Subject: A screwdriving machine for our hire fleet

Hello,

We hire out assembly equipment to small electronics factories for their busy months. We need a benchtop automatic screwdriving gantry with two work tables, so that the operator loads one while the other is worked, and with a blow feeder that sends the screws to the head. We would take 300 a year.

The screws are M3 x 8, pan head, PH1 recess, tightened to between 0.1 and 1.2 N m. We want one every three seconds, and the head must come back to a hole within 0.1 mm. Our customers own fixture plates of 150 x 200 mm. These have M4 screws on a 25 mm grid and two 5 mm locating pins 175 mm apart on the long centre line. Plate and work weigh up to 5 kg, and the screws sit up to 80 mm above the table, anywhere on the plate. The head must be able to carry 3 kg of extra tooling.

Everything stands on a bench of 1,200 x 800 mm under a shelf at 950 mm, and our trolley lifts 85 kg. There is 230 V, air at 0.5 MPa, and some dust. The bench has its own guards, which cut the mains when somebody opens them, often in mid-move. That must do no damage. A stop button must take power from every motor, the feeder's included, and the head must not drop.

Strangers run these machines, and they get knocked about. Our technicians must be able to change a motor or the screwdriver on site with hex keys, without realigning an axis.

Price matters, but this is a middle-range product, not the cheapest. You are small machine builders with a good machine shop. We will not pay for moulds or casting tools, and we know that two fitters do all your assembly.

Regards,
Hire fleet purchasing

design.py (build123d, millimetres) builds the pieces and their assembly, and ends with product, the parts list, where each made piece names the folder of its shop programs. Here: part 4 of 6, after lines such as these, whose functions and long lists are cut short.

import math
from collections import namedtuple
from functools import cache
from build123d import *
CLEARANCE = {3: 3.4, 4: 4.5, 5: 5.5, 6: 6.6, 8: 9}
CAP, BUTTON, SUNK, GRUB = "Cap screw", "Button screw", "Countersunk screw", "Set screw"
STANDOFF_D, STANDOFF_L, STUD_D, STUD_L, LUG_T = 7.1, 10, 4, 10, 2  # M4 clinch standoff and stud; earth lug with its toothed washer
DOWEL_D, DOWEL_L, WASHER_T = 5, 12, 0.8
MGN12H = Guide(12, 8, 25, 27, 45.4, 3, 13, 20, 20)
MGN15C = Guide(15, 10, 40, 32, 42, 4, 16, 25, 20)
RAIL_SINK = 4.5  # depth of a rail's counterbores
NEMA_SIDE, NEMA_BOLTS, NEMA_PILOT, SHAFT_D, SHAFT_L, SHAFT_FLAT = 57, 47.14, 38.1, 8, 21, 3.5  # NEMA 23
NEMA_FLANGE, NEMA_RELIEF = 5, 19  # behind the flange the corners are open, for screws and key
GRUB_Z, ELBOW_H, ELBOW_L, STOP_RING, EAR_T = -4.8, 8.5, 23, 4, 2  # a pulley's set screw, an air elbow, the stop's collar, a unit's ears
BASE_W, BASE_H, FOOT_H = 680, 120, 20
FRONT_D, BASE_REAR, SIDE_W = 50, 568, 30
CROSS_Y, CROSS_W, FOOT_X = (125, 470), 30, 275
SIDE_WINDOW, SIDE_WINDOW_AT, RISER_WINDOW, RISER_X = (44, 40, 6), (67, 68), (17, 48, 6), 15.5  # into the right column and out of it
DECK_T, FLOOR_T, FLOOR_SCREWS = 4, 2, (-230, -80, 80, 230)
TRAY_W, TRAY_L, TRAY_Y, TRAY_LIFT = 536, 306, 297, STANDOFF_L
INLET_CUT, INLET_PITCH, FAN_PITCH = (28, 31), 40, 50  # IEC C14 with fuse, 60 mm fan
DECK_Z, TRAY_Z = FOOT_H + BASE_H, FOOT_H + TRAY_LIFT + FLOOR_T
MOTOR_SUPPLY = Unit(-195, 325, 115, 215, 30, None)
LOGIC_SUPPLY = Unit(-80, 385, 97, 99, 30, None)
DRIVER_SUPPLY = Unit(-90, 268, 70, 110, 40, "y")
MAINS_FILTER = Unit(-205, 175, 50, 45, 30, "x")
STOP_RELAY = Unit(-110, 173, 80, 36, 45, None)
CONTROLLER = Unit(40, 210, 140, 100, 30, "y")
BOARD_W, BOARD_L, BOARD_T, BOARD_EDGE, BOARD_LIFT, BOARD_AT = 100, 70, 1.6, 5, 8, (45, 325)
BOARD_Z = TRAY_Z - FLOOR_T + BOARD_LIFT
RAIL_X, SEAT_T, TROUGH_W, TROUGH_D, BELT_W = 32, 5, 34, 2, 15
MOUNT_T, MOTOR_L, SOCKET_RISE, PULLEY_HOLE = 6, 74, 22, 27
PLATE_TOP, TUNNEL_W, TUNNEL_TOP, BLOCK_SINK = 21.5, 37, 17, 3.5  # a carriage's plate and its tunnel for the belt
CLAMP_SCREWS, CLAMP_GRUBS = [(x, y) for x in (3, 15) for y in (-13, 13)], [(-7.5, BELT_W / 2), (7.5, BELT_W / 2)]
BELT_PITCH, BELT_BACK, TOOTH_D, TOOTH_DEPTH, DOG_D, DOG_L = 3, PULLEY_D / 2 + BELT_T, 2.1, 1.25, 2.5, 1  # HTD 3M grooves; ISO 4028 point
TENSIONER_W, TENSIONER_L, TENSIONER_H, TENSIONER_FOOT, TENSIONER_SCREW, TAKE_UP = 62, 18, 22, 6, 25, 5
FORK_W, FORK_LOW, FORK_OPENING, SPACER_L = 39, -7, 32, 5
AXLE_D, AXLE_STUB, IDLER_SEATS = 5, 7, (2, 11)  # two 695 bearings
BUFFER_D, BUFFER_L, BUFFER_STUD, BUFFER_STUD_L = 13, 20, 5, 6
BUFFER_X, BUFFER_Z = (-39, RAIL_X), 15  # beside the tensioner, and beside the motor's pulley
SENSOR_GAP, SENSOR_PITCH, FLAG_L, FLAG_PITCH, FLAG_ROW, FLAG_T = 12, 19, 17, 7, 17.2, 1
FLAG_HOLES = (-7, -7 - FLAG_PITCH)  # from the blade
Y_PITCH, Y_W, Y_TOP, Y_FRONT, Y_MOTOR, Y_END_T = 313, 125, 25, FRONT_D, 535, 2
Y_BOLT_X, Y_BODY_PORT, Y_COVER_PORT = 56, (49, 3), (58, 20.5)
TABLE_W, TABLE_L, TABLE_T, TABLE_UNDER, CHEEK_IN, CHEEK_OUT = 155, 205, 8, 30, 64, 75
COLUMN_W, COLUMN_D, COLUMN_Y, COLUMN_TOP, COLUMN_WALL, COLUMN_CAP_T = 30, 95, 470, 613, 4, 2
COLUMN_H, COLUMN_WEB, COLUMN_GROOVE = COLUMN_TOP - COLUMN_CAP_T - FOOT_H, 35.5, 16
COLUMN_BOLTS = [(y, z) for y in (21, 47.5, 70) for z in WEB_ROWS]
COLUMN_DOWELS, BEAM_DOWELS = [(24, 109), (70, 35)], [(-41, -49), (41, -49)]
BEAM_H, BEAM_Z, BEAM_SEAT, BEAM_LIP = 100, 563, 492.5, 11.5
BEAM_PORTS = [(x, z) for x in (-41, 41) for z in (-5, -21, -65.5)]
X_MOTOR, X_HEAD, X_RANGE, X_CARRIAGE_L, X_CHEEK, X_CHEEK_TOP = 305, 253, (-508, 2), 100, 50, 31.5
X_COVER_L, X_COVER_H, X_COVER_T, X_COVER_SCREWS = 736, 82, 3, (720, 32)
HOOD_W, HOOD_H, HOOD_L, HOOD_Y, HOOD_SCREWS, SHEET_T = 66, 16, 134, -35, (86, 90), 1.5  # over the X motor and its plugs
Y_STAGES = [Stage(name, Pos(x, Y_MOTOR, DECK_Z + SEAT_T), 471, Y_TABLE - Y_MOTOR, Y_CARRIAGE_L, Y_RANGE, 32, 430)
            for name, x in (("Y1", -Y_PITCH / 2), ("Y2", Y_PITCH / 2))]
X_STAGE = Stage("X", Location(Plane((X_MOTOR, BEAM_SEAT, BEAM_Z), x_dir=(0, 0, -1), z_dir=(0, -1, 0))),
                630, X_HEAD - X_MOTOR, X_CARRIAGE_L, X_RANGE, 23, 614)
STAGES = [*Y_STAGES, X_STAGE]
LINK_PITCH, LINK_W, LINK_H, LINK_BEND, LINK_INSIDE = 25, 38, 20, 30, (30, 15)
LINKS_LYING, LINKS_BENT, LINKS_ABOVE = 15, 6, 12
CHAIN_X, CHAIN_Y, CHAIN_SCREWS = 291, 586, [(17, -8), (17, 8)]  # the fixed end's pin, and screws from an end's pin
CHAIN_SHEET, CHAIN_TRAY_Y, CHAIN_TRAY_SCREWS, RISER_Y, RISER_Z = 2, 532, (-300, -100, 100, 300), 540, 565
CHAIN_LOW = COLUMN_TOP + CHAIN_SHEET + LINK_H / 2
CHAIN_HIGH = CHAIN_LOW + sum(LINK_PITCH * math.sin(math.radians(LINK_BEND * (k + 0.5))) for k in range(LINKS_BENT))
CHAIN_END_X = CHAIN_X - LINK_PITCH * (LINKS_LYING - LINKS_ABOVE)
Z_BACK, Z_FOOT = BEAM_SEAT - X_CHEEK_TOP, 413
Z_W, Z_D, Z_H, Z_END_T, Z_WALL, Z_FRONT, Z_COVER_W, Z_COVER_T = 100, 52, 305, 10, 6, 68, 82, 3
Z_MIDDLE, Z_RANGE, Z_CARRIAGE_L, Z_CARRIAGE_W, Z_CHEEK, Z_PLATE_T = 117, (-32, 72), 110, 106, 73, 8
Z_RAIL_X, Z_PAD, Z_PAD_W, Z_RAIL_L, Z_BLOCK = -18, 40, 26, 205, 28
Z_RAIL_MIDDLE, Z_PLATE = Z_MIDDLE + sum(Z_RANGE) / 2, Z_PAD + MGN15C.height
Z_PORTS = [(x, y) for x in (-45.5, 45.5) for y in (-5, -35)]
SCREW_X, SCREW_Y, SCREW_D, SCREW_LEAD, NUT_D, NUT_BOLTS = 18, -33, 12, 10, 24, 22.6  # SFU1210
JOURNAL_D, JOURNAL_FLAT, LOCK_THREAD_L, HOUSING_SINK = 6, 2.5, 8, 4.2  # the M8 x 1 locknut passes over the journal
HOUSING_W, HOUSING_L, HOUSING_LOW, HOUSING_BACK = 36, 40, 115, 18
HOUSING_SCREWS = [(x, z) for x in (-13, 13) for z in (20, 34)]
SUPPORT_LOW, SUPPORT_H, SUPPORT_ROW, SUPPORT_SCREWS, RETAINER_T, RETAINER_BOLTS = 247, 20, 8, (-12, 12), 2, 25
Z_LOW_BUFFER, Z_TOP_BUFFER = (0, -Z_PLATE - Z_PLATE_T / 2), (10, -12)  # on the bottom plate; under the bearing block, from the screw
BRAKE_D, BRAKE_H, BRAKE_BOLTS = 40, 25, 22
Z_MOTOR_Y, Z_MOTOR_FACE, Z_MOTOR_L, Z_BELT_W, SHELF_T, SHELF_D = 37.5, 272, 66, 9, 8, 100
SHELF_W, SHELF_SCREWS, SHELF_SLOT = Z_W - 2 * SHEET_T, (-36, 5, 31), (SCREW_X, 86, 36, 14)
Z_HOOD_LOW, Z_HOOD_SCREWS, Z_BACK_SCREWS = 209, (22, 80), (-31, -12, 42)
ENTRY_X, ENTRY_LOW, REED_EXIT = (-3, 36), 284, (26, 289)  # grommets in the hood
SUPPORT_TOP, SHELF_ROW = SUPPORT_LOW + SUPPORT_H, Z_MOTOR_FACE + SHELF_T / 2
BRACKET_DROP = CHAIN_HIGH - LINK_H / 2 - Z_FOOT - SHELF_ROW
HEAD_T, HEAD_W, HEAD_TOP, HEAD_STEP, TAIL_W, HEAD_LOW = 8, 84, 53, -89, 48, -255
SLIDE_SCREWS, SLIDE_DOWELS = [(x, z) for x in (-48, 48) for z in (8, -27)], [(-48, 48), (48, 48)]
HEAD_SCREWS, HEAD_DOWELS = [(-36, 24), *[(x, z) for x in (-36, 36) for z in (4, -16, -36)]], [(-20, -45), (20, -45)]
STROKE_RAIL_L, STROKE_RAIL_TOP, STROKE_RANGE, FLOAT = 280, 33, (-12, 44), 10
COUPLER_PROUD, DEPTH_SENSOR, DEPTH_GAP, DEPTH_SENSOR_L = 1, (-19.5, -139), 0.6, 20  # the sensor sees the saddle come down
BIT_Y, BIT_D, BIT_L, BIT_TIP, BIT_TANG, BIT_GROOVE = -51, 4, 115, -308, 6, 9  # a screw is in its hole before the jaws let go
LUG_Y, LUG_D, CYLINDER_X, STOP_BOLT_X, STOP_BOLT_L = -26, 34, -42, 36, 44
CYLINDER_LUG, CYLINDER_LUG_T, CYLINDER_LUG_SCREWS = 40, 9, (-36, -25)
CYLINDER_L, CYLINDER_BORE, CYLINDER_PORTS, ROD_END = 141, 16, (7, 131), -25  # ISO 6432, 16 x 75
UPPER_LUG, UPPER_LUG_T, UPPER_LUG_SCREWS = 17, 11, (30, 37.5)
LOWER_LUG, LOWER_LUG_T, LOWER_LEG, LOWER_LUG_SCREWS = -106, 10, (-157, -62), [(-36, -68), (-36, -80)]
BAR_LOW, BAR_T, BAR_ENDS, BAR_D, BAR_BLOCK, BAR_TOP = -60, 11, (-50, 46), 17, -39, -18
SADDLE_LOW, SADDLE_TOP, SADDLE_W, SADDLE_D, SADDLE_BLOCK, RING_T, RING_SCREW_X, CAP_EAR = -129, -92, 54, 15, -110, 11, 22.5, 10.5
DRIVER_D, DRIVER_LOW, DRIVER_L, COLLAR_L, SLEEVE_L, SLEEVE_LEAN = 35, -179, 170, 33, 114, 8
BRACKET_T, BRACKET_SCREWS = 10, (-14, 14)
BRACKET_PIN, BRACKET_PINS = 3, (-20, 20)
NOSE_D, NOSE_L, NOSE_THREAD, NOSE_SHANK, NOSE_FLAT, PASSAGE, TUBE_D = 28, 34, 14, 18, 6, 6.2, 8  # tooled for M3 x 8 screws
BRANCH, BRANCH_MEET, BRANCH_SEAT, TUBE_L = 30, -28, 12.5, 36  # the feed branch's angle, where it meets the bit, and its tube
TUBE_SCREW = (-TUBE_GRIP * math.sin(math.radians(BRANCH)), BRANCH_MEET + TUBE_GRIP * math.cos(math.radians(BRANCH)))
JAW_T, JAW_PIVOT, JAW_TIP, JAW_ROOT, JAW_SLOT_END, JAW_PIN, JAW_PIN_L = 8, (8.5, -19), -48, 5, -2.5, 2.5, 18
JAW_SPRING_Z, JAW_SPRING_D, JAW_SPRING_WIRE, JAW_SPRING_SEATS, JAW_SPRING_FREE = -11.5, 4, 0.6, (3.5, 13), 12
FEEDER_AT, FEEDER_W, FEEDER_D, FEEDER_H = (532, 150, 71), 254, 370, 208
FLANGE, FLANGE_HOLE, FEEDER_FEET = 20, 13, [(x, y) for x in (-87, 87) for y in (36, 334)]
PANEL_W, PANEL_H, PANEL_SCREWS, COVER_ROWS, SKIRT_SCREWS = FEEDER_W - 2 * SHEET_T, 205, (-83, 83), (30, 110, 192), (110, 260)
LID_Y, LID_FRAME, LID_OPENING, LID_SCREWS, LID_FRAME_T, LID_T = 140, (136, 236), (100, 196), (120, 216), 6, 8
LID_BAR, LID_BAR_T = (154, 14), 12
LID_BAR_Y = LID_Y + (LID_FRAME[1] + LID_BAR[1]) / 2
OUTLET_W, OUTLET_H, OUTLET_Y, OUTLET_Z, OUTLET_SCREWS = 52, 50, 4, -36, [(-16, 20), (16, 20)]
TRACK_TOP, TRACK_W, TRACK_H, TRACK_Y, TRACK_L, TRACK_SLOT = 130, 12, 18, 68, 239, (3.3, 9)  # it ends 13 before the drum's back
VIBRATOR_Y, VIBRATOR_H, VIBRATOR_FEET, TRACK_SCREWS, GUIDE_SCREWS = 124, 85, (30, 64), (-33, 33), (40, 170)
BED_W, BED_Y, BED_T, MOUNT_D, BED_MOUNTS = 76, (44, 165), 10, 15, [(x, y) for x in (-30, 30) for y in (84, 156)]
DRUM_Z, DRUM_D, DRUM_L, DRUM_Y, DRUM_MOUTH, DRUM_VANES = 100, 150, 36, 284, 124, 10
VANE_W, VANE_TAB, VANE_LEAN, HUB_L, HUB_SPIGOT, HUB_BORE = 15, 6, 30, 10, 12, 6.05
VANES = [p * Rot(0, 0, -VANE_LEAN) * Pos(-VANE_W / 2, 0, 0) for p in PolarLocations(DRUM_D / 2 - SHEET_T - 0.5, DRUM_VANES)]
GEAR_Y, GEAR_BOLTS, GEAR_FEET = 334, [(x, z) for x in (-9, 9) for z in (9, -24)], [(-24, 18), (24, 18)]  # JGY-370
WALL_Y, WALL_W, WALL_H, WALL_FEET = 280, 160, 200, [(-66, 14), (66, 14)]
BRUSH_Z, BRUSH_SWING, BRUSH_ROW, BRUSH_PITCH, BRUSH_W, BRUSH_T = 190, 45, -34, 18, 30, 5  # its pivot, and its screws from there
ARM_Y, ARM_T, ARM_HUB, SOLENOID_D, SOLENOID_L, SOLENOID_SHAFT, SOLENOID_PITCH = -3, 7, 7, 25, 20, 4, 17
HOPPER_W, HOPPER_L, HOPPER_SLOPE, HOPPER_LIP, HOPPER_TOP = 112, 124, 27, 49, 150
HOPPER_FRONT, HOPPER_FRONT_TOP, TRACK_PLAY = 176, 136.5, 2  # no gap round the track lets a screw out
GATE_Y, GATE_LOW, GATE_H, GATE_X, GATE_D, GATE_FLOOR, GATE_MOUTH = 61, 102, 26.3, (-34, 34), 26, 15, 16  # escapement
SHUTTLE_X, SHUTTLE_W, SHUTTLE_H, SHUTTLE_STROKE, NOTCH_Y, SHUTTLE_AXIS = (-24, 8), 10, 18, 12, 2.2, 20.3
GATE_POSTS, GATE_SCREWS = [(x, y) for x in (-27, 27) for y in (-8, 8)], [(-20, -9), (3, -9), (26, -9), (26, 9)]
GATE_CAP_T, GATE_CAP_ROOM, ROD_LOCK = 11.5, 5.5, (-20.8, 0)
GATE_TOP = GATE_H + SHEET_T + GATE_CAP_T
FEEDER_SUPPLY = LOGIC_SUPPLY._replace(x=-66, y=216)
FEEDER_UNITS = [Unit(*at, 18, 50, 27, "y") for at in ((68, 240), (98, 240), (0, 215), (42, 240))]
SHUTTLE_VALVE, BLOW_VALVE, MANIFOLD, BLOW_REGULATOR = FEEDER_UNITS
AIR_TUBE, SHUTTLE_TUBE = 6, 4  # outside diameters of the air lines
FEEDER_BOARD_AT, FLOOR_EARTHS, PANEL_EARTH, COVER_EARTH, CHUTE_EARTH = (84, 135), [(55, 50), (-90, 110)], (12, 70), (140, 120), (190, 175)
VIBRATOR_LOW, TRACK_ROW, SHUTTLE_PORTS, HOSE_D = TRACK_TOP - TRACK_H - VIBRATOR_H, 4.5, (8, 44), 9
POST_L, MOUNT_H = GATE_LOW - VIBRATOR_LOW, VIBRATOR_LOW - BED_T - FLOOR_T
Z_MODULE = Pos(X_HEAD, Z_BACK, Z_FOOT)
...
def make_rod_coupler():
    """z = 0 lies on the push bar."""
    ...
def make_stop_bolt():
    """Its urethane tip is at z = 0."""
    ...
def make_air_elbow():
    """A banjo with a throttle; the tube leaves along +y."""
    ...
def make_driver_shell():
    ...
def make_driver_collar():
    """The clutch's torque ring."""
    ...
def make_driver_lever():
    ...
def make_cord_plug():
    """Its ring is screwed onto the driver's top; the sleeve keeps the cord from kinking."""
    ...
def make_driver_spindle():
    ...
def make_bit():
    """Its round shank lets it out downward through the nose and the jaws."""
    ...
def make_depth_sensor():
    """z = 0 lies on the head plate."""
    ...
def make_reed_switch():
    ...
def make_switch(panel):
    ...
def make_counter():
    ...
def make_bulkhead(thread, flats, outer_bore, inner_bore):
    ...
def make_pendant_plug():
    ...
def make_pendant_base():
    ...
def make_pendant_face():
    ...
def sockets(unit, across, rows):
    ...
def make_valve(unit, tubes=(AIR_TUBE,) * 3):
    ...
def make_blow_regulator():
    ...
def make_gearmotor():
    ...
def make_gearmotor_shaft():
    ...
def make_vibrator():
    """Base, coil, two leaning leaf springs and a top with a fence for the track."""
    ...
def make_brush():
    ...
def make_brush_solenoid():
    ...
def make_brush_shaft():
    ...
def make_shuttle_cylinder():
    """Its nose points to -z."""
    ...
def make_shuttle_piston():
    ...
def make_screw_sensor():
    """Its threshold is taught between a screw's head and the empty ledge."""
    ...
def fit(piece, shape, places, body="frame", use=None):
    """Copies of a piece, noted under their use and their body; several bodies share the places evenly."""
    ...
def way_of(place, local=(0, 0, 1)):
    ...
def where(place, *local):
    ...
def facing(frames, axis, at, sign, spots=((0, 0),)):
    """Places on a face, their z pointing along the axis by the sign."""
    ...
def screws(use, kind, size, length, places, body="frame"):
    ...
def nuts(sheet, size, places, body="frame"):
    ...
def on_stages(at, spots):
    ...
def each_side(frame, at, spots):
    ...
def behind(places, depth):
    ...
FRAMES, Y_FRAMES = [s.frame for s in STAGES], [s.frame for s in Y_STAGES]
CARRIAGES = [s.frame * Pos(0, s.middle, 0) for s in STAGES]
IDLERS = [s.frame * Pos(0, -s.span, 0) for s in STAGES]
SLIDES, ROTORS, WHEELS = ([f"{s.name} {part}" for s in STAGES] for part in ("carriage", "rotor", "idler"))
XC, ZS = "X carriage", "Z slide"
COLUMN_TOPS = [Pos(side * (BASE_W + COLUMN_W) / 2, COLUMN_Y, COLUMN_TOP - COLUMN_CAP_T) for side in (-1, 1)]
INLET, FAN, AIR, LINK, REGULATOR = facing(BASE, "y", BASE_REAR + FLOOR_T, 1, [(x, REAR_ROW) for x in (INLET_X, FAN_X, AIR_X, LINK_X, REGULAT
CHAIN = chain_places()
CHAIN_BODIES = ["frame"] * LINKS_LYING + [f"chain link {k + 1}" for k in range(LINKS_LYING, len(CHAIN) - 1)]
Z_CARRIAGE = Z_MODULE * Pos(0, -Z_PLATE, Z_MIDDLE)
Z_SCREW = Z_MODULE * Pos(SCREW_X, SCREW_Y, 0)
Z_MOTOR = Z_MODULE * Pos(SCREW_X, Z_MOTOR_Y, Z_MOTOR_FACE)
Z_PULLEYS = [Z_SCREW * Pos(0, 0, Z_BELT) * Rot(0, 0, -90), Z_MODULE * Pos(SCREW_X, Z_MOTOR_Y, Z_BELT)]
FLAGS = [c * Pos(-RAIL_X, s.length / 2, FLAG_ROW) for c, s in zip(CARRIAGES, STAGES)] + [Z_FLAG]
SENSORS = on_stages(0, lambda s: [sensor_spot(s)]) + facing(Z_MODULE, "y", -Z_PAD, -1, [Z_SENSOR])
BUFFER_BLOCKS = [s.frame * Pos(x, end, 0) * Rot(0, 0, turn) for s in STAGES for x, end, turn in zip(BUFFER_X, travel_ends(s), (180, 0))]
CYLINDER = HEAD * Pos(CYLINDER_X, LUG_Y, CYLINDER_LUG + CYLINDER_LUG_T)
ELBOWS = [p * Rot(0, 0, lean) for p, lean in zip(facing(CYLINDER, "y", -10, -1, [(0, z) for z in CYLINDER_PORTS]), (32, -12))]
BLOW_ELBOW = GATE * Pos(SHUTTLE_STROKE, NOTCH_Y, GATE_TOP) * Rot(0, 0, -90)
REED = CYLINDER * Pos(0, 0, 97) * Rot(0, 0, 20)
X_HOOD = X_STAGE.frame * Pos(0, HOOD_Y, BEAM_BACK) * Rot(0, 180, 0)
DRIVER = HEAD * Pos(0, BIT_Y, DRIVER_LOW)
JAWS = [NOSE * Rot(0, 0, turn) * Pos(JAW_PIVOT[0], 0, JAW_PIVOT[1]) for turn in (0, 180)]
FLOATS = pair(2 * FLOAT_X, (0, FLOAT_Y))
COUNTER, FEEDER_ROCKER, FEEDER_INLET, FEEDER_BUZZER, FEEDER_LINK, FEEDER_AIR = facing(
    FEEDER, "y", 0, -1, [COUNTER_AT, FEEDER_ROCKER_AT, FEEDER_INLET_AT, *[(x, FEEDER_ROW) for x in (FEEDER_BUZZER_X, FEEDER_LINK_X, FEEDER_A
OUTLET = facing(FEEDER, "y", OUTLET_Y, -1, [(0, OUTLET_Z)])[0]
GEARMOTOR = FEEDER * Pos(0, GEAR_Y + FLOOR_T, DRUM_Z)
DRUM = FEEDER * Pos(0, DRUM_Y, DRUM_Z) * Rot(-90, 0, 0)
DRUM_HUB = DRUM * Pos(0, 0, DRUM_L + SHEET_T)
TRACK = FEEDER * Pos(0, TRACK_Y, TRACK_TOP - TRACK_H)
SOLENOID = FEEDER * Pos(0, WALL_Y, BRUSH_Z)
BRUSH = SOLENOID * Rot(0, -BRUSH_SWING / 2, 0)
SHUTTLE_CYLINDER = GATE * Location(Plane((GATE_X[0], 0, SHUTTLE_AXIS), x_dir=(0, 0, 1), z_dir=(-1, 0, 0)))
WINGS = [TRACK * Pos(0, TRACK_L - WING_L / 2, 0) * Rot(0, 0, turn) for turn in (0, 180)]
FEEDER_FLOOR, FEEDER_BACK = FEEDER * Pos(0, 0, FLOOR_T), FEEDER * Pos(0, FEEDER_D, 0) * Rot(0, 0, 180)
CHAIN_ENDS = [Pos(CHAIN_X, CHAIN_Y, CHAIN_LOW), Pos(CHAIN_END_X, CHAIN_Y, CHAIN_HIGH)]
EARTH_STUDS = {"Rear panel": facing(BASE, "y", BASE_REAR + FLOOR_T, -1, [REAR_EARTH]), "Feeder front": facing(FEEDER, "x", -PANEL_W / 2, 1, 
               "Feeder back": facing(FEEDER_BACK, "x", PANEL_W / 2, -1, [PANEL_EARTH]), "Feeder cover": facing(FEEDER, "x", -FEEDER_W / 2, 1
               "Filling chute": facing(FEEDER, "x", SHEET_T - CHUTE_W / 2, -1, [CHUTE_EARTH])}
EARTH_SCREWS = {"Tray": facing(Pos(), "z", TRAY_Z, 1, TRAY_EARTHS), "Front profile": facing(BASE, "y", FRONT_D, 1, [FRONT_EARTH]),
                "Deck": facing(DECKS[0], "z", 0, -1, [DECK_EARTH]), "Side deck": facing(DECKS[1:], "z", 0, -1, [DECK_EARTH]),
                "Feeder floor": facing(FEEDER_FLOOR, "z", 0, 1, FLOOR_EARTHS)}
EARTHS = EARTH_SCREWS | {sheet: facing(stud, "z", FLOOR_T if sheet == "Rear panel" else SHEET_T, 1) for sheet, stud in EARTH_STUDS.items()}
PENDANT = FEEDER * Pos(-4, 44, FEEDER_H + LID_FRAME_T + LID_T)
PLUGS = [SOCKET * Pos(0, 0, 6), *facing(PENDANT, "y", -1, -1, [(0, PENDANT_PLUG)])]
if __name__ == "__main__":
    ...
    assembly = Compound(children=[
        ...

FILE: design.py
        *fit("Interface board", make_interface_board(), Pos(*BOARD_AT, BOARD_Z)),  # Interface board
        *fit("Feeder board", make_feeder_board(), FEEDER * Pos(*FEEDER_BOARD_AT, BOARD_LIFT) * Rot(0, 0, 90)),  # Feeder board
        *screws("boards", BUTTON, 3, 6, facing(Pos(*BOARD_AT), "z", BOARD_Z + BOARD_T, 1, BOARD_HOLES)
                + facing(FEEDER, "z", BOARD_LIFT + BOARD_T, 1, FEEDER_BOARD_HOLES)),  # Button screw M3x6
        # what Y1, Y2 and X share
        *fit("Motor mount", make_motor_mount(), facing(FRAMES, "z", -SEAT_T - MOUNT_T, 1)),  # Motor mount
        *fit("Axis motor", make_stator(MOTOR_L, CLEARANCE[4]), facing(FRAMES, "z", -SEAT_T - MOUNT_T, 1)),  # Axis motor
        *fit("Axis rotor", make_rotor(MOTOR_L), facing(FRAMES, "z", -SEAT_T - MOUNT_T, 1), ROTORS),  # Axis rotor
        *screws("motors", CAP, 4, 16, facing(FRAMES, "z", -SEAT_T - MOUNT_T - NEMA_FLANGE, -1, MOTOR_BOLTS)),  # Cap screw M4x16
        *fit("Drive pulley", make_pulley(BELT_W), FRAMES, ROTORS),  # Drive pulley
        *screws("pulleys", GRUB, 4, 5, facing(FRAMES, "x", SHAFT_FLAT + 5, 1, [(0, GRUB_Z)]), ROTORS),  # Set screw M4x5
        *fit("Y rail", make_rail(MGN12H, Y_STAGES[0].rail_l), facing(Y_FRAMES, "z", 0, 1, pair(2 * RAIL_X, (0, rail_middle(Y_STAGES[0]))))),  # Y rail
        *fit("X rail", make_rail(MGN12H, X_STAGE.rail_l), facing(X_STAGE.frame, "z", 0, 1, pair(2 * RAIL_X, (0, rail_middle(X_STAGE))))),  # X rail
        *screws("Y rails", CAP, 3, 8, facing(Y_FRAMES, "z", MGN12H.rail_h - RAIL_SINK, 1, rail_screws(Y_STAGES[0]))),  # Cap screw M3x8
        *screws("X rails", CAP, 3, 8, facing(X_STAGE.frame, "z", MGN12H.rail_h - RAIL_SINK, 1, rail_screws(X_STAGE))),  # Cap screw M3x8
        *fit("Guide block 12", make_guide_block(MGN12H),
             [p for c, s in zip(CARRIAGES, STAGES) for p in facing(c, "z", 0, 1, stage_blocks(s))], SLIDES),  # Guide block 12
        *screws("carriages", CAP, 3, 8, [p for c, s in zip(CARRIAGES, STAGES)
                for p in facing(c, "z", PLATE_TOP - BLOCK_SINK, 1, block_screws(MGN12H, stage_blocks(s)))], SLIDES),  # Cap screw M3x8
        *fit("Tensioner", make_tensioner(), IDLERS),  # Tensioner
        *fit("Tensioner washer", make_ring(4.3, 9, WASHER_T), facing(IDLERS, "z", TENSIONER_FOOT, 1, pair(2 * TENSIONER_SCREW))),  # Tensioner washer
        *screws("tensioners", CAP, 4, 12, facing(IDLERS, "z", TENSIONER_FOOT + WASHER_T, 1, pair(2 * TENSIONER_SCREW))),  # Cap screw M4x12
        *fit("Idler axle", make_idler_axle(), IDLERS),  # Idler axle
        *fit("Idler", make_idler(), IDLERS, WHEELS),  # Idler
        *fit("Idler bearing inner", make_ring(AXLE_D, 7.6, 4), [i * Pos(0, 0, z) for i in IDLERS for z in IDLER_SEATS]),  # Idler bearing inner
        *fit("Idler bearing outer", make_ring(7.7, 13, 4), [i * Pos(0, 0, z) for i in IDLERS for z in IDLER_SEATS], WHEELS),  # Idler bearing outer
        *fit("Idler spacer", make_ring(AXLE_D + 0.1, 7, SPACER_L), [i * Pos(0, 0, z - SPACER_L) for i in IDLERS for z in IDLER_SEATS]),  # Idler spacer
        *fit("Y belt", make_belt(Y_STAGES[0].span, BELT_W), Y_FRAMES),  # Y belt
        *fit("X belt", make_belt(X_STAGE.span, BELT_W), X_STAGE.frame),  # X belt
        *fit("Belt clamp", make_belt_clamp(), CARRIAGES, SLIDES),  # Belt clamp
        *fit("Clamp plate", make_clamp_plate(), CARRIAGES, SLIDES),  # Clamp plate
        *fit("Clamp screw", make_dog_screw(), facing(CARRIAGES, "x", BELT_BACK + SHEET_T, 1, CLAMP_GRUBS), SLIDES),  # Clamp screw
        *screws("belt clamps", SUNK, 3, 10, facing(CARRIAGES, "z", PLATE_TOP, 1, CLAMP_SCREWS), SLIDES),  # Countersunk screw M3x10
        *fit("Buffer block", make_buffer_block(), BUFFER_BLOCKS),  # Buffer block
        *screws("buffer blocks", CAP, 3, 8, on_stages(MGN12H.rail_h - RAIL_SINK, buffer_screws)),  # Cap screw M3x8
        *fit("Buffer", make_buffer(), facing(BUFFER_BLOCKS, "y", BUFFER_L, -1, [(0, BUFFER_Z)]) + facing(Z_MODULE, "z", Z_END_T, 1, [Z_LOW_BUFFER])
             + facing(Z_SCREW, "z", SUPPORT_LOW, -1, [Z_TOP_BUFFER]), ["frame"] * 3 + [XC]),  # Buffer
        *fit("Home sensor", make_home_sensor(), SENSORS, ["frame"] * 3 + [XC]),  # Home sensor
        *screws("sensors", BUTTON, 3, 8, facing(SENSORS, "z", 4, 1, pair(SENSOR_PITCH)), ["frame"] * 3 + [XC]),  # Button screw M3x8
        *fit("Home flag", make_home_flag(), FLAGS, [*SLIDES, ZS]),  # Home flag
        *screws("flags", BUTTON, 3, 6, facing(FLAGS, "y", FLAG_T, 1, [(x, 0) for x in FLAG_HOLES]), [*SLIDES, ZS]),  # Button screw M3x6
        # Y modules
        *fit("Y body", make_y_body(), Y_FRAMES),  # Y body
        *screws("modules", CAP, 4, 16, facing(Y_FRAMES, "z", -TROUGH_D, 1, both([(Y_BOLT_X, y - Y_MOTOR) for y in CROSS_Y]))),  # Cap screw M4x16
        *fit("Y cover", make_y_cover(), [f * Pos(0, Y_FRONT - Y_MOTOR, 0) for f in Y_FRAMES]),  # Y cover
        *fit("Y end plate", make_y_end_plate(), [f * Pos(0, y - Y_MOTOR, 0) for y in (Y_FRONT - Y_END_T, BASE_REAR) for f in Y_FRAMES]),  # Y end plate
        *screws("Y ends", BUTTON, 3, 8, [p for y, sign in ((Y_FRONT - Y_END_T, -1), (BASE_REAR + Y_END_T, 1))
                for p in facing(Y_FRAMES, "y", y - Y_MOTOR, sign, both([Y_BODY_PORT, Y_COVER_PORT]))]),  # Button screw M3x8
        *fit("Y carriage", make_y_carriage(), CARRIAGES[:2], SLIDES[:2]),  # Y carriage
        *fit("Table", make_table(), facing(CARRIAGES[:2], "z", TABLE_UNDER, 1), SLIDES[:2]),  # Table
        *fit("Dowel", make_ring(0, DOWEL_D, DOWEL_L), facing(CARRIAGES[:2], "z", TABLE_UNDER - 6, 1, TABLE_DOWELS), SLIDES[:2], "table dowels"),  # Dowel
        *screws("tables", SUNK, 4, 16, facing(CARRIAGES[:2], "z", TABLE_UNDER + TABLE_T, 1, TABLE_SCREWS), SLIDES[:2]),  # Countersunk screw M4x16
        # bridge
        *fit("Left column", make_left_column(), BASE * Pos(-BASE_W / 2, COLUMN_Y, 0)),  # Left column
        *fit("Right column", make_right_column(), BASE * Pos(BASE_W / 2, COLUMN_Y, 0)),  # Right column
        *screws("columns", CAP, 6, 16, each_side(BASE, BASE_W / 2 + COLUMN_WALL, shifted(COLUMN_BOLTS, COLUMN_Y))),  # Cap screw M6x16
        *fit("Dowel", make_ring(0, DOWEL_D, DOWEL_L), each_side(BASE, (BASE_W - DOWEL_L) / 2, shifted(COLUMN_DOWELS, COLUMN_Y)), use="column dowels"),  # Dowel
        *fit("Column grommet", make_edge_grommet(RISER_WINDOW, COLUMN_WALL),
             facing(Pos(), "y", COLUMN_Y + COLUMN_D - COLUMN_WALL, 1, [(BASE_W / 2 + RISER_X, RISER_Z)])),  # Column grommet
        *fit("Column cap", make_column_cap(), COLUMN_TOPS),  # Column cap
        *screws("column caps", BUTTON, 3, 8, facing(COLUMN_TOPS, "z", COLUMN_CAP_T, 1, pair(14, (0, COLUMN_WEB)))),  # Button screw M3x8
        *fit("Beam", make_beam(), X_STAGE.frame),  # Beam
        *fit("Dowel", make_ring(0, DOWEL_D, DOWEL_L), [p for side in (-1, 1)
             for p in facing(X_STAGE.frame, "y", side * (BASE_W / 2 - 7) - X_MOTOR, side, BEAM_DOWELS)], use="beam dowels"),  # Dowel
        *screws("beam", SUNK, 5, 40, [p for side in (-1, 1)
                for p in facing(X_STAGE.frame, "y", side * (BASE_W / 2 + COLUMN_W) - X_MOTOR, side, BEAM_PORTS)]),  # Countersunk screw M5x40
        *fit("Beam cover", make_beam_cover(), Pos(0, COLUMN_Y, BEAM_Z)),  # Beam cover
        *screws("beam cover", BUTTON, 3, 8, facing(Pos(0, COLUMN_Y, BEAM_Z), "y", -X_COVER_T, -1, grid(*X_COVER_SCREWS))),  # Button screw M3x8
        *fit("X motor hood", make_x_motor_hood(), X_HOOD),  # X motor hood
        *screws("X hood", BUTTON, 3, 8, facing(X_HOOD, "z", SHEET_T, 1, grid(*HOOD_SCREWS))),  # Button screw M3x8
        *fit("X carriage", make_x_carriage(), CARRIAGES[2], XC),  # X carriage
        *fit("Dowel", make_ring(0, DOWEL_D, DOWEL_L), facing(Z_MODULE, "y", 6, -1, Z_DOWELS), XC, "Z dowels"),  # Dowel
        *fit("Chain tray", make_chain_tray(), Pos(0, CHAIN_TRAY_Y, COLUMN_TOP)),  # Chain tray
        *screws("chain tray", BUTTON, 4, 6, facing(Pos(), "z", COLUMN_TOP + CHAIN_SHEET, 1, [(x, CHAIN_TRAY_Y) for x in CHAIN_TRAY_SCREWS])),  # Button screw M4x6
        *fit("Chain bracket", make_chain_bracket(), Z_MODULE * Pos(0, SHELF_D + SHEET_T, SHELF_ROW + BRACKET_DROP), XC),  # Chain bracket
        *fit("Chain fixed end", chain_link(eye=False), CHAIN[0] * Pos(-LINK_PITCH, 0, 0)),  # Chain fixed end
        *fit("Chain link", chain_link(), CHAIN[:-1], CHAIN_BODIES),  # Chain link
        *fit("Chain moving end", chain_link(pin=False), CHAIN[-1], XC),  # Chain moving end
        *screws("chain ends", SUNK, 4, 8, facing(CHAIN_ENDS, "z", -LINK_INSIDE[1] / 2, 1, CHAIN_SCREWS), ["frame", XC]),  # Countersunk screw M4x8
        # Z module
        *fit("Z body", make_z_body(), Z_MODULE, XC),  # Z body
        *screws("Z body screws", CAP, 5, 16, facing(Z_MODULE, "y", -Z_WALL, -1, Z_BOLTS), XC),  # Cap screw M5x16
        *fit("Z bottom plate", make_z_bottom_plate(), Z_MODULE, XC),  # Z bottom plate
        *fit("Z top plate", make_z_top_plate(), Z_MODULE * Pos(0, 0, Z_H - Z_END_T), XC),  # Z top plate
        *screws("Z ends", CAP, 3, 12, facing(Z_MODULE, "z", 4, -1, Z_PORTS) + facing(Z_MODULE, "z", Z_H - 4, 1, Z_PORTS), XC),  # Cap screw M3x12
        *fit("Z cover", make_z_cover(), Z_MODULE * Pos(0, -Z_FRONT, 0), XC),  # Z cover
        *screws("Z cover screws", SUNK, 3, 8, facing(Z_MODULE, "y", -Z_FRONT - Z_COVER_T, -1, Z_COVER_SCREWS), XC),  # Countersunk screw M3x8
        *fit("Z rail", make_rail(MGN15C, Z_RAIL_L), facing(Z_MODULE, "y", -Z_PAD, -1, [(Z_RAIL_X, Z_RAIL_MIDDLE)]), XC),  # Z rail
        *screws("Z rail screws", CAP, 3, 12, facing(Z_MODULE, "y", RAIL_SINK - Z_PAD - MGN15C.rail_h, -1, Z_RAIL_SCREWS), XC),  # Cap screw M3x12
        *fit("Guide block 15", make_guide_block(MGN15C), facing(Z_MODULE, "y", -Z_PAD, -1, shifted(Z_BLOCKS, 0, Z_MIDDLE))
             + facing(HEAD, "y", 0, -1, [(0, BAR_BLOCK), (0, SADDLE_BLOCK)]), [ZS, ZS, "push bar", "driver"]),  # Guide block 15
        *fit("Z carriage", make_z_carriage(), Z_CARRIAGE, ZS),  # Z carriage
        *screws("Z blocks", CAP, 3, 8, facing(Z_CARRIAGE, "y", 3 - Z_PLATE_T, -1, block_screws(MGN15C, Z_BLOCKS)), ZS),  # Cap screw M3x8
        *fit("Nut housing", make_nut_housing(), Z_SCREW * Pos(0, 0, HOUSING_LOW), ZS),  # Nut housing
        *screws("housing", CAP, 4, 12,
                facing(Z_MODULE, "y", HOUSING_SINK - Z_PLATE - Z_PLATE_T, -1, shifted(HOUSING_SCREWS, SCREW_X, HOUSING_LOW)), ZS),  # Cap screw M4x12
        *fit("Ball nut", make_ball_nut(), Z_SCREW * Pos(0, 0, HOUSING_LOW), ZS),  # Ball nut
        *screws("nut flange", CAP, 4, 18, facing(Z_SCREW, "z", HOUSING_LOW - 10, -1, grid(NUT_BOLTS, NUT_BOLTS)), ZS),  # Cap screw M4x18
        *fit("Ball screw", make_ball_screw(), Z_SCREW * Rot(0, 0, -90), "Z screw"),  # Ball screw
        *fit("Bearing block", make_bearing_block(), Z_SCREW * Pos(0, 0, SUPPORT_LOW), XC),  # Bearing block
        *screws("support", SUNK, 5, 12, facing(Z_MODULE, "y", 0, 1, [(SCREW_X + x, SUPPORT_LOW + SUPPORT_ROW) for x in SUPPORT_SCREWS]), XC),  # Countersunk screw M5x12
        *fit("Thrust bearing inner", make_ring(SHAFT_D, 13, 7), [Z_SCREW * Pos(0, 0, SUPPORT_TOP - z) for z in (14, 7)], "Z screw"),  # Thrust bearing inner
        *fit("Thrust bearing outer", make_ring(13.04, 22, 7), [Z_SCREW * Pos(0, 0, SUPPORT_TOP - z) for z in (14, 7)], XC),  # Thrust bearing outer
        *fit("Bearing retainer", make_bearing_retainer(), Z_SCREW * Pos(0, 0, SUPPORT_TOP), XC),  # Bearing retainer
        *screws("retainer", BUTTON, 3, 6, facing(Z_SCREW, "z", SUPPORT_TOP + RETAINER_T, 1, grid(RETAINER_BOLTS, RETAINER_BOLTS)), XC),  # Button screw M3x6
        *fit("Bearing spacer", make_ring(SHAFT_D + 0.1, 12, 3), Z_SCREW * Pos(0, 0, SUPPORT_TOP), "Z screw"),  # Bearing spacer
        *fit("Bearing locknut", make_nut(8, 13, 4), Z_SCREW * Pos(0, 0, SUPPORT_TOP + 3), "Z screw"),  # Bearing locknut
        *fit("Foot bearing inner", make_ring(SHAFT_D, 10.6, 5), Z_SCREW * Pos(0, 0, Z_END_T - 5.5), "Z screw"),  # Foot bearing inner
        *fit("Foot bearing outer", make_ring(10.7, 16, 5), Z_SCREW * Pos(0, 0, Z_END_T - 5.5), XC),  # Foot bearing outer
        *fit("Brake", make_brake(), Z_SCREW * Pos(0, 0, Z_END_T), XC),  # Brake
        *fit("Brake disc", make_brake_disc(), Z_SCREW * Pos(0, 0, Z_END_T) * Rot(0, 0, -90), "Z screw"),  # Brake disc
        *screws("brake", CAP, 3, 12, facing(Z_SCREW, "z", 4, -1, grid(BRAKE_BOLTS, BRAKE_BOLTS)), XC),  # Cap screw M3x12
        *fit("Z motor plate", make_z_motor_plate(), Z_MODULE * Pos(0, 0, Z_MOTOR_FACE), XC),  # Z motor plate
        *screws("shelf", CAP, 4, 12, facing(Z_MODULE, "y", -Z_WALL, -1, [(x, SHELF_ROW) for x in SHELF_SCREWS]), XC),  # Cap screw M4x12
        *fit("Z motor", make_stator(Z_MOTOR_L, 4), Z_MOTOR * Rot(0, 0, 180), XC),  # Z motor
        *fit("Z rotor", make_rotor(Z_MOTOR_L), Z_MOTOR, "Z rotor"),  # Z rotor
        *screws("Z motor screws", CAP, 4, 16, facing(Z_MOTOR, "z", SHELF_T, 1, MOTOR_BOLTS), XC),  # Cap screw M4x16
        *fit("Screw pulley", make_pulley(Z_BELT_W, JOURNAL_D), Z_PULLEYS[0], "Z screw"),  # Screw pulley
        *screws("Z pulleys", GRUB, 4, 6, facing(Z_PULLEYS[0], "x", JOURNAL_FLAT + 6, 1, [(0, GRUB_Z)]), "Z screw"),  # Set screw M4x6
        *fit("Z pulley", make_pulley(Z_BELT_W), Z_PULLEYS[1], "Z rotor"),  # Z pulley
        *screws("Z pulleys", GRUB, 4, 5, facing(Z_PULLEYS[1], "x", SHAFT_FLAT + 5, 1, [(0, GRUB_Z)]), "Z rotor"),  # Set screw M4x5
        *fit("Z belt", make_belt(Z_MOTOR_Y - SCREW_Y, Z_BELT_W), Z_PULLEYS[1], XC),  # Z belt
        *fit("Z hood", make_z_hood(), Z_MODULE * Pos(0, 0, Z_HOOD_LOW), XC),  # Z hood
        *fit("Z hood back", make_z_hood_back(), Z_MODULE * Pos(0, 0, Z_HOOD_LOW), XC),  # Z hood back
        *fit("Cable entry", make_cable_entry(), Z_MODULE * Pos(0, SHELF_D, ENTRY_LOW), XC),  # Cable entry
        *fit("Hood grommet", make_grommet(10, SHEET_T), facing(Z_MODULE, "x", -Z_W / 2, 1, [REED_EXIT]), XC),  # Hood grommet
        *screws("Z hood screws", BUTTON, 3, 6, each_side(Z_MODULE, Z_W / 2, [(y, SHELF_ROW) for y in Z_HOOD_SCREWS]), XC),  # Button screw M3x6
        *screws("Z back", BUTTON, 3, 8, [p for x in Z_BACK_SCREWS
                for p in facing(Z_MODULE, "y", SHELF_D + SHEET_T + CHAIN_SHEET * (x < 0), 1, [(x, SHELF_ROW)])], XC),  # Button screw M3x8
        # head
        *fit("Slide plate", make_slide_plate(), HEAD * Pos(0, HEAD_T, 0), ZS),  # Slide plate
        *screws("slide", CAP, 4, 16, facing(HEAD, "y", HEAD_T, -1, SLIDE_SCREWS), ZS),  # Cap screw M4x16
        *fit("Dowel", make_ring(0, DOWEL_D, DOWEL_L), facing(HEAD, "y", 2 * HEAD_T + 6, -1, SLIDE_DOWELS)
             + facing(HEAD, "y", HEAD_T + 6, -1, HEAD_DOWELS), ZS, "head dowels"),  # Dowel
        *fit("Head plate", make_head_plate(), HEAD, ZS),  # Head plate
        *screws("head", CAP, 4, 12, facing(HEAD, "y", 4, -1, HEAD_SCREWS), ZS),  # Cap screw M4x12
        *fit("Stroke rail", make_rail(MGN15C, STROKE_RAIL_L), facing(HEAD, "y", 0, -1, [(0, STROKE_RAIL_MIDDLE)]), ZS),  # Stroke rail
        *screws("stroke rail", CAP, 3, 12, facing(HEAD, "y", RAIL_SINK - MGN15C.rail_h, -1, STROKE_RAIL_SCREWS), ZS),  # Cap screw M3x12
        *fit("Cylinder lug", make_cylinder_lug(), HEAD * Pos(CYLINDER_X, 0, CYLINDER_LUG), ZS),  # Cylinder lug
        *screws("lugs", SUNK, 4, 16, facing(HEAD, "y", HEAD_T, 1, [(x, CYLINDER_LUG + CYLINDER_LUG_T / 2) for x in CYLINDER_LUG_SCREWS]), ZS),  # Countersunk screw M4x16
        *fit("Upper stop lug", make_upper_stop_lug(), HEAD * Pos(STOP_BOLT_X, 0, UPPER_LUG), ZS),  # Upper stop lug
        *screws("lugs", SUNK, 3, 16, facing(HEAD, "y", HEAD_T, 1, [(x, UPPER_LUG + UPPER_LUG_T / 2) for x in UPPER_LUG_SCREWS]), ZS),  # Countersunk screw M3x16
        *fit("Lower stop lug", make_lower_stop_lug(), HEAD * Pos(CYLINDER_X, 0, LOWER_LUG), ZS),  # Lower stop lug
        *screws("lugs", CAP, 4, 12, facing(HEAD, "y", -6, -1, LOWER_LUG_SCREWS), ZS),  # Cap screw M4x12
        *fit("Stop bolt", make_stop_bolt(), facing(HEAD, "z", BAR_LOW - COUPLER_PROUD + STROKE_RANGE[0], -1, [(CYLINDER_X, LUG_Y)])
             + facing(HEAD, "z", BAR_LOW + BAR_T + STROKE_RANGE[1], 1, [(STOP_BOLT_X, LUG_Y)]), ZS),  # Stop bolt
        *fit("Thin nut M8", make_nut(8, 13, 4), [p for x, low, high in ((CYLINDER_X, LOWER_LUG, LOWER_LUG_T), (STOP_BOLT_X, UPPER_LUG, UPPER_LUG_T))
             for z, sign in ((low, -1), (low + high, 1)) for p in facing(HEAD, "z", z, sign, [(x, LUG_Y)])], ZS, "stop nuts"),  # Thin nut M8
        *fit("Stroke cylinder", make_cylinder(), CYLINDER, ZS),  # Stroke cylinder
        *fit("Cylinder nut", make_nut(16, 24, 8), facing(HEAD, "z", CYLINDER_LUG, -1, [(CYLINDER_X, LUG_Y)]), ZS),  # Cylinder nut
        *fit("Air elbow", make_air_elbow(), [*ELBOWS, BLOW_ELBOW], [ZS, ZS, "frame"]),  # Air elbow
        *fit("Reed switch", make_reed_switch(), REED, ZS),  # Reed switch
        *fit("Depth sensor", make_depth_sensor(), facing(HEAD, "y", 0, -1, [DEPTH_SENSOR]), ZS),  # Depth sensor
        *fit("Stroke piston", make_piston(), HEAD * Pos(CYLINDER_X, LUG_Y, ROD_END), "push bar"),  # Stroke piston
        *fit("Rod coupler", make_rod_coupler(), HEAD * Pos(CYLINDER_X, LUG_Y, BAR_LOW + BAR_T), "push bar"),  # Rod coupler
        *fit("Coupler nut", make_nut(6, 10, 5.2), HEAD * Pos(CYLINDER_X, LUG_Y, BAR_LOW + BAR_T), "push bar"),  # Coupler nut

        *fit("Push bar", make_push_bar(), HEAD * Pos(0, -MGN15C.height, BAR_LOW), "push bar"),  # Push bar
        *screws("head blocks", CAP, 3, 8, facing(HEAD, "y", 3 - MGN15C.height - HEAD_T, -1, block_screws(MGN15C, [(0, BAR_BLOCK)])), "push bar"),  # Cap screw M3x8
        *fit("Driver saddle", make_driver_saddle(), HEAD * Pos(0, -MGN15C.height, SADDLE_LOW), "driver"),  # Driver saddle
        *screws("head blocks", CAP, 3, 12, facing(HEAD, "y", -MGN15C.height - 9, -1, block_screws(MGN15C, [(0, SADDLE_BLOCK)])), "driver"),  # Cap screw M3x12
        *fit("Float rod", make_float_rod(), facing(HEAD, "z", SADDLE_TOP, 1, FLOATS), "driver"),  # Float rod
        *fit("Float spring", make_float_spring(), facing(HEAD, "z", SADDLE_TOP, 1, FLOATS), "driver"),  # Float spring
        *fit("Float nut", make_nut(4, 7, 5), facing(HEAD, "z", BAR_LOW + BAR_T, 1, FLOATS), "driver"),  # Float nut
        *fit("Driver cap", make_driver_cap(), HEAD * Pos(0, BIT_Y, SADDLE_LOW), "driver"),  # Driver cap
        *screws("clamp", CAP, 4, 20, facing(HEAD, "y", BIT_Y - CAP_EAR, -1, pair(2 * RING_SCREW_X, (0, SADDLE_LOW + RING_T / 2))), "driver"),  # Cap screw M4x20
        *fit("Screwdriver", make_driver_shell(), DRIVER, "driver"),  # Screwdriver
        *fit("Torque ring", make_driver_collar(), DRIVER, "driver"),  # Torque ring
        *fit("Driver lever", make_driver_lever(), DRIVER, "driver"),  # Driver lever
        *fit("Cord plug", make_cord_plug(), DRIVER * Pos(0, 0, DRIVER_L), "driver"),  # Cord plug
        *fit("Driver spindle", make_driver_spindle(), DRIVER, "spindle"),  # Driver spindle
        *fit("Bit", make_bit(), HEAD * Pos(0, BIT_Y, BIT_TIP), "spindle"),  # Bit
        *fit("Nose bracket", make_nose_bracket(), NOSE, ZS),  # Nose bracket
        *fit("Bracket dowel", make_ring(0, BRACKET_PIN, DOWEL_L),
             facing(HEAD, "z", HEAD_LOW + DOWEL_L / 2, -1, [(x, HEAD_T / 2) for x in BRACKET_PINS]), ZS),  # Bracket dowel
        *screws("bracket", CAP, 4, 20, facing(HEAD, "z", HEAD_LOW - BRACKET_T, -1, [(x, HEAD_T / 2) for x in BRACKET_SCREWS]), ZS),  # Cap screw M4x20
        *fit("Nose", make_nose(), NOSE, ZS),  # Nose
        *fit("Nose nut", make_nut(NOSE_THREAD, 21, 7), NOSE * Pos(0, 0, BRACKET_T), ZS),  # Nose nut
        *screws("nose", GRUB, 4, 6, facing(NOSE, "x", -NOSE_FLAT - 6, -1, [(0, BRACKET_T / 2)]), ZS),  # Set screw M4x6
        *fit("Feed tube", make_feed_tube(), [NOSE * Location(BRANCH_PLANE.offset(BRANCH_SEAT)),
                                             *facing(GATE, "z", TUBE_D, -1, [(SHUTTLE_STROKE, NOTCH_Y)])], [ZS, "frame"]),  # Feed tube
        *screws("tube", CAP, 3, 6, each_side(NOSE, TUBE_D / 2 + 6, [TUBE_SCREW]), ZS),  # Cap screw M3x6
        *fit("Jaw", make_jaw(), JAWS, ["right jaw", "left jaw"]),  # Jaw
        *fit("Jaw pin", make_ring(1.5, JAW_PIN, JAW_PIN_L), facing(NOSE, "y", -JAW_PIN_L / 2, 1, both([JAW_PIVOT])), ZS),  # Jaw pin
        *fit("Jaw spring", make_jaw_spring(), each_side(NOSE, JAW_SPRING_SEATS[0], [(0, JAW_SPRING_Z)])[::-1], ZS),  # Jaw spring
        # feeder
        *fit("Feeder floor", make_feeder_floor(), FEEDER),  # Feeder floor
        *fit("Floor grommet", make_grommet(16, FLOOR_T), FEEDER * Pos(0, GATE_Y + NOTCH_Y, 0)),  # Floor grommet
        *fit("Feeder foot", make_feeder_foot(), facing(FEEDER, "z", -FEEDER_AT[2], 1, FEEDER_FEET)),  # Feeder foot
        *fit("Thin nut M8", make_nut(8, 13, 4), facing(FEEDER, "z", -4, 1, FEEDER_FEET) + facing(FEEDER, "z", FLOOR_T, 1, FEEDER_FEET), use="foot nuts"),  # Thin nut M8
        *fit("Feeder front", make_feeder_front(), FEEDER),  # Feeder front
        *fit("Feeder back", make_feeder_back(), FEEDER_BACK),  # Feeder back
        *screws("feeder panels", BUTTON, 4, 6, facing([FEEDER, FEEDER_BACK], "y", 0, -1, PANEL_NUTS)),  # Button screw M4x6
        *fit("Feeder cover", make_feeder_cover(), FEEDER),  # Feeder cover
        *screws("feeder cover", BUTTON, 3, 6, each_side(FEEDER, FEEDER_W / 2, COVER_SCREWS)),  # Button screw M3x6
        *fit("Lid frame", make_lid_frame(), FEEDER * Pos(0, LID_Y, FEEDER_H)),  # Lid frame
        *screws("lid frame", CAP, 3, 12, facing(FEEDER, "z", FEEDER_H + LID_FRAME_T, 1, LID_FRAME_SCREWS)),  # Cap screw M3x12
        *fit("Lid bar", make_lid_bar(), FEEDER * Pos(0, LID_BAR_Y, FEEDER_H)),  # Lid bar
        *screws("lid frame", BUTTON, 3, 20, facing(FEEDER, "z", FEEDER_H + LID_BAR_T, 1, LID_BAR_SCREWS)),  # Button screw M3x20
        *fit("Filling chute", make_filling_chute(), FEEDER),  # Filling chute
        *fit("Lid", make_lid(), FEEDER * Pos(0, LID_Y, FEEDER_H + LID_FRAME_T)),  # Lid
        *fit("Counter", make_counter(), COUNTER),  # Counter
        *fit("Feeder switch", make_switch(SHEET_T), FEEDER_ROCKER * Rot(0, 0, 90)),  # Feeder switch
        *fit("Outlet bracket", make_outlet_bracket(), FEEDER),  # Outlet bracket
        *screws("outlet", BUTTON, 4, 6, facing(FEEDER, "z", -SHEET_T, -1, OUTLET_SCREWS)),  # Button screw M4x6
        *fit("Hose gland", make_bulkhead(16, 22, HOSE_D + 0.2, HOSE_D + 0.2), OUTLET),  # Hose gland
        *fit("Shuttle valve", make_valve(SHUTTLE_VALVE, (SHUTTLE_TUBE,) * 3), FEEDER_FLOOR * Pos(*SHUTTLE_VALVE[:2])),  # Shuttle valve
        *fit("Blow valve", make_valve(BLOW_VALVE), FEEDER_FLOOR * Pos(*BLOW_VALVE[:2])),  # Blow valve
        *fit("Air manifold", make_valve(MANIFOLD, (AIR_TUBE, AIR_TUBE, SHUTTLE_TUBE)), FEEDER_FLOOR * Pos(*MANIFOLD[:2])),  # Air manifold
        *fit("Blow regulator", make_blow_regulator(), FEEDER_FLOOR * Pos(*BLOW_REGULATOR[:2])),  # Blow regulator
        *screws("feeder units", BUTTON, 4, 6, facing(FEEDER, "z", FLOOR_T + EAR_T, 1, ear_spots(FEEDER_UNITS))),  # Button screw M4x6
        *fit("Gearmotor bracket", make_gearmotor_bracket(), FEEDER * Pos(0, GEAR_Y, FLOOR_T)),  # Gearmotor bracket
        *screws("gear bracket", BUTTON, 4, 6, facing(FEEDER, "z", 2 * FLOOR_T, 1, shifted(GEAR_FEET, 0, GEAR_Y))),  # Button screw M4x6
        *fit("Drum gearmotor", make_gearmotor(), GEARMOTOR),  # Drum gearmotor
        *fit("Drum shaft", make_gearmotor_shaft(), GEARMOTOR, "drum"),  # Drum shaft
        *screws("gearmotor", BUTTON, 3, 6, facing(GEARMOTOR, "y", -FLOOR_T, -1, GEAR_BOLTS)),  # Button screw M3x6
        *fit("Drum band", make_drum_band(), DRUM, "drum"),  # Drum band
        *fit("Drum rim", make_drum_rim(), DRUM, "drum"),  # Drum rim
        *fit("Drum back", make_drum_back(), DRUM * Pos(0, 0, DRUM_L), "drum"),  # Drum back
        *fit("Drum vane", make_drum_vane(), [DRUM * p for p in VANES], "drum"),  # Drum vane
        *fit("Drum hub", make_drum_hub(), DRUM_HUB, "drum"),  # Drum hub
        *screws("drum hub", GRUB, 4, 6, facing(DRUM_HUB, "x", 8.5, 1, [(0, HUB_L / 2)]), "drum"),  # Set screw M4x6
        *fit("Hopper wall", make_hopper_wall(), FEEDER * Pos(0, WALL_Y, FLOOR_T)),  # Hopper wall
        *screws("wall", BUTTON, 4, 6, facing(FEEDER, "z", FLOOR_T + SHEET_T, 1, shifted(WALL_FEET, 0, WALL_Y))),  # Button screw M4x6
        *fit("Hopper", make_hopper(), FEEDER * Pos(0, WALL_Y, HOPPER_LIP + 3) * Rot(-HOPPER_SLOPE, 0, 0) * Pos(0, 0, -2 * SHEET_T - 1)),  # Hopper
        *fit("Hopper front", make_hopper_front(), FEEDER * Pos(0, HOPPER_FRONT, 0)),  # Hopper front
        *fit("Brush solenoid", make_brush_solenoid(), SOLENOID * Pos(0, SHEET_T, 0)),  # Brush solenoid
        *fit("Brush shaft", make_brush_shaft(), BRUSH * Pos(0, SHEET_T, 0), "brush"),  # Brush shaft
        *screws("solenoid", BUTTON, 3, 6, facing(SOLENOID, "y", 0, -1, pair(SOLENOID_PITCH))),  # Button screw M3x6
        *fit("Brush arm", make_brush_arm(), BRUSH, "brush"),  # Brush arm
        *screws("brush arm", GRUB, 3, 4, facing(BRUSH, "z", SOLENOID_SHAFT / 2 + 3.5, 1, [(0, ARM_Y - ARM_T / 2)]), "brush"),  # Set screw M3x4
        *fit("Brush", make_brush(), BRUSH * Pos(0, ARM_Y - ARM_T, BRUSH_ROW), "brush"),  # Brush
        *screws("brush", CAP, 3, 12, facing(BRUSH, "y", ARM_Y - ARM_T - BRUSH_T, -1, pair(BRUSH_PITCH, (0, BRUSH_ROW))), "brush"),  # Cap screw M3x12
        *fit("Rubber mount", make_rubber_mount(), facing(FEEDER, "z", FLOOR_T, 1, BED_MOUNTS)),  # Rubber mount
        *screws("mounts", BUTTON, 4, 6, facing(FEEDER, "z", 0, -1, BED_MOUNTS)),  # Button screw M4x6
        *fit("Track bed", make_track_bed(), FEEDER * Pos(0, 0, VIBRATOR_LOW - BED_T)),  # Track bed
        *fit("Escapement post", make_post(POST_L), facing(GATE, "z", -POST_L, 1, GATE_POSTS)),  # Escapement post
        *screws("bed", CAP, 4, 16, facing(FEEDER, "z", VIBRATOR_LOW - BED_T, -1, BED_SCREWS)),  # Cap screw M4x16
        *fit("Vibrator", make_vibrator(), FEEDER * Pos(0, VIBRATOR_Y, VIBRATOR_LOW)),  # Vibrator
        *fit("Track", make_track(), TRACK),  # Track
        *screws("track", CAP, 4, 12, facing(FEEDER, "x", -TRACK_W / 2 - 4, -1, [(VIBRATOR_Y + y, TRACK_TOP - TRACK_H + TRACK_ROW) for y in TRACK_SCREWS])),  # Cap screw M4x12
        *fit("Head guide", make_head_guide(), TRACK),  # Head guide
        *screws("track", BUTTON, 4, 6, facing(TRACK, "x", TRACK_W / 2 + FLAG_T, 1, [(y, TRACK_ROW) for y in GUIDE_SCREWS])),  # Button screw M4x6
        *fit("Catch wing", make_catch_wing(), WINGS),  # Catch wing
        *screws("track", BUTTON, 3, 6, facing(WINGS, "x", TRACK_W / 2 + FLAG_T, 1, WING_SCREWS)),  # Button screw M3x6
        *fit("Escapement body", make_escapement_body(), GATE),  # Escapement body
        *fit("Escapement ledge", make_escapement_ledge(), GATE * Pos(0, 0, GATE_H)),  # Escapement ledge
        *fit("Escapement cap", make_escapement_cap(), GATE * Pos(0, 0, GATE_H + SHEET_T)),  # Escapement cap
        *screws("escapement", CAP, 3, 20, facing(GATE, "z", GATE_TOP, 1, GATE_SCREWS)),  # Cap screw M3x20
        *fit("Screw sensor", make_screw_sensor(), GATE * Pos(0, NOTCH_Y, GATE_TOP)),  # Screw sensor
        *fit("Shuttle", make_shuttle(), GATE * Pos(0, 0, GATE_FLOOR + 0.03), "shuttle"),  # Shuttle
        *fit("Shuttle cylinder", make_shuttle_cylinder(), SHUTTLE_CYLINDER),  # Shuttle cylinder
        *fit("Shuttle piston", make_shuttle_piston(), SHUTTLE_CYLINDER, "shuttle"),  # Shuttle piston
        *screws("rod lock", GRUB, 3, 4, facing(GATE, "z", SHUTTLE_AXIS + 6, 1, [ROD_LOCK]), "shuttle"),  # Set screw M3x4
        # clinch nuts
        *nuts("Tray", 4, facing(BASE, "z", TRAY_LIFT, -1, TRAY_NUTS)),  # Clinch nut M4
        *nuts("Rear panel", 3, facing(INLET, "z", -FLOOR_T, -1, pair(INLET_PITCH))),  # Clinch nut M3
        *nuts("Chain tray", 4, facing(CHAIN_ENDS[0], "z", -LINK_H / 2 - CHAIN_SHEET, -1, CHAIN_SCREWS)),  # Clinch nut M4
        *nuts("Chain bracket", 4, facing(CHAIN_ENDS[1], "z", -LINK_H / 2 - CHAIN_SHEET, -1, CHAIN_SCREWS), XC),  # Clinch nut M4
        *nuts("Feeder floor", 4, facing(FEEDER, "z", 0, -1, FLOOR_NUTS) + facing(FEEDER_FLOOR, "z", 0, 1, OUTLET_SCREWS)
              + facing([FEEDER, FEEDER_BACK], "y", SHEET_T + FLOOR_T, 1, PANEL_NUTS)),  # Clinch nut M4
        *nuts("Feeder floor", 3, behind(each_side(FEEDER, PANEL_W / 2, SKIRT_NUTS), FLOOR_T)),  # Clinch nut M3
        *nuts("Feeder front", 3, behind(each_side(FEEDER, PANEL_W / 2, FLANGE_NUTS), SHEET_T)
              + facing(FEEDER_INLET, "z", -SHEET_T, -1, pair(INLET_PITCH))),  # Clinch nut M3
        *nuts("Feeder back", 3, behind(each_side(FEEDER_BACK, PANEL_W / 2, FLANGE_NUTS), SHEET_T)),  # Clinch nut M3
        *nuts("Filling chute", 3, facing(FEEDER, "z", FEEDER_H - 2 * SHEET_T, -1, CHUTE_NUTS)),  # Clinch nut M3
        # earths; the coat is masked under each lug
        *[c for sheet, at in EARTH_STUDS.items() for c in fit("Earth stud", make_ring(0, STUD_D, STUD_L), at, use=f"in {sheet}")],  # Earth stud
        *[c for piece, at in EARTHS.items() for c in fit("Earth lug", make_ring(4.3, 10, LUG_T), at, use=f"{piece} lugs")],  # Earth lug
        *[c for sheet in EARTH_STUDS for c in fit("Earth nut", make_nut(4, 7, 5), facing(EARTHS[sheet], "z", LUG_T, 1), use=f"{sheet} earths")],  # Earth nut
        *[c for piece, at in EARTH_SCREWS.items() for c in screws(f"{piece} earths", BUTTON, 4, 6, facing(at, "z", LUG_T, 1))],  # Button screw M4x6
        # pendant
        *fit("Pendant", make_pendant_base(), PENDANT),  # Pendant
        *fit("Pendant face", make_pendant_face(), PENDANT),  # Pendant face
        *fit("Pendant plug", make_pendant_plug(), PLUGS),  # Pendant plug
    ])


# ================================================================ cables and tubes
def bent(d, body, *corners):
    """A run through corners, each rounded to a little over three diameters."""
    points = [Vector(*c) for c in corners]
    ways = [(b - a).normalized() for a, b in zip(points, points[1:])]
    run = [(points[0], ways[0])]
    for corner, before, after in zip(points[1:], ways, ways[1:]):
        reach = 3.2 * d * math.tan(math.radians(before.get_angle(after)) / 2)
        run += [(corner - before * reach, before), (corner + after * reach, after)] * (reach > 0.3)
    return [[body, list(p), list(w)] for p, w in [*run, (points[-1], ways[-1])]]


def arched(start, loose, end):
    """Two runs joined by a free arch through (body, point)."""
    points = [Vector(*p) for p in (start[-1][1], *[p for _, p in loose], end[0][1])]
    ways = [((b - a).normalized() + (c - b).normalized()).normalized() for a, b, c in zip(points, points[1:], points[2:])]
    return [*start, *[[body, list(p), list(w)] for (body, p), w in zip(loose, ways)], *end]


def cable(d, through, finish="black rubber"):
    return {"d": d, "finish": finish, "through": through}


def wire(d, *corners, finish="black rubber"):
    return cable(d, bent(d, "frame", *corners), finish)


def up(p, z):
    return p[0], p[1], z


def hop(d, a, b, z, finish="black rubber"):
    return wire(d, a, up(a, z), up(b, z), b, finish=finish)


def tops(unit, spots, floor=Pos(0, 0, TRAY_Z), depth=6):
    return [where(floor, unit.x + x, unit.y + y, unit.h - depth) for x, y in spots]


def terminals(unit, floor=Pos(0, 0, TRAY_Z), end=-1):
    return tops(unit, grid(9, 0, 7, 1, (0, end * (unit.l / 2 - 8))), floor)


def lug(piece, way, out=5, k=-1):
    """On the lead of a piece's earth lug, which leaves along the way."""
    return tuple(Vector(*where(EARTHS[piece][k], 0, 0, 1.6)) + Vector(*way) * out)


def bond(piece, way, other, other_way, *between):
    """An earth lead from one piece's lug to another's."""
    return wire(3, lug(piece, way), lug(piece, way, 18), *between, lug(other, other_way, 24), lug(other, other_way), finish=EARTH)


def through_chain(d, start, lane, across, layer, *onward):
    """From the tray through the rear cross member, up the right column and along the chain; then on from an x on the Z module."""
    y, level, x = RISER_Y + across, 90 - layer, BASE_W / 2 + RISER_X + 1 + layer
    behind_beam, window = CHAIN_Y + across, RISER_Z - across
    rise = bent(d, "frame", start, up(start, level), (lane, 425, level), (lane, y, level), (x, y, level), (x, y, window), (x, behind_beam, window),
                (x, behind_beam, CHAIN_LOW + layer), (CHAIN_X, behind_beam, CHAIN_LOW + layer))
    links = [[body, where(place, LINK_PITCH / 2, -across, layer), way_of(place, (1, 0, 0))]
             for body, place in list(zip(CHAIN_BODIES, CHAIN))[LINKS_LYING - 1:]]
    level = CHAIN_HIGH - layer - Z_FOOT
    corners = [(CHAIN_END_X - X_HEAD + 12, behind_beam - Z_BACK), (onward[0], behind_beam - Z_BACK), *onward[1:]]
    return rise + links + bent(d, XC, *[where(Z_MODULE, *(*c, level)[:3]) for c in corners])


def from_panel(d, place, depth, lane, end, level=90):
    """From the back of a control, between the front profile's lips and through the front cross member."""
    back = where(place, 0, 0, -depth)
    return wire(d, back, (back[0], FRONT_D - 4, 74), (lane, 92, level), (lane, 150, level), up(end, level), end)


CLEAR, BLUE, GREY, RED, EARTH = "#e4e4dc plastic", "#2a6fd0 plastic", "grey plastic", "#b02018 plastic", "#7fb52a plastic"
BOARD_PLUGS = [*grid(15, BOARD_L - 16, 5, 2), (42, -18)]  # keyed headers, front and rear by turns; the last is the brush's
T48, T24, T30, T_FEED = terminals(MOTOR_SUPPLY), terminals(LOGIC_SUPPLY), terminals(DRIVER_SUPPLY), terminals(FEEDER_SUPPLY, FEEDER_FLOOR, 1)
FILTERED, RELAY, CONTROL = (tops(u, sockets(u, n, 2)) for u, n in ((MAINS_FILTER, 3), (STOP_RELAY, 6), (CONTROLLER, 9)))
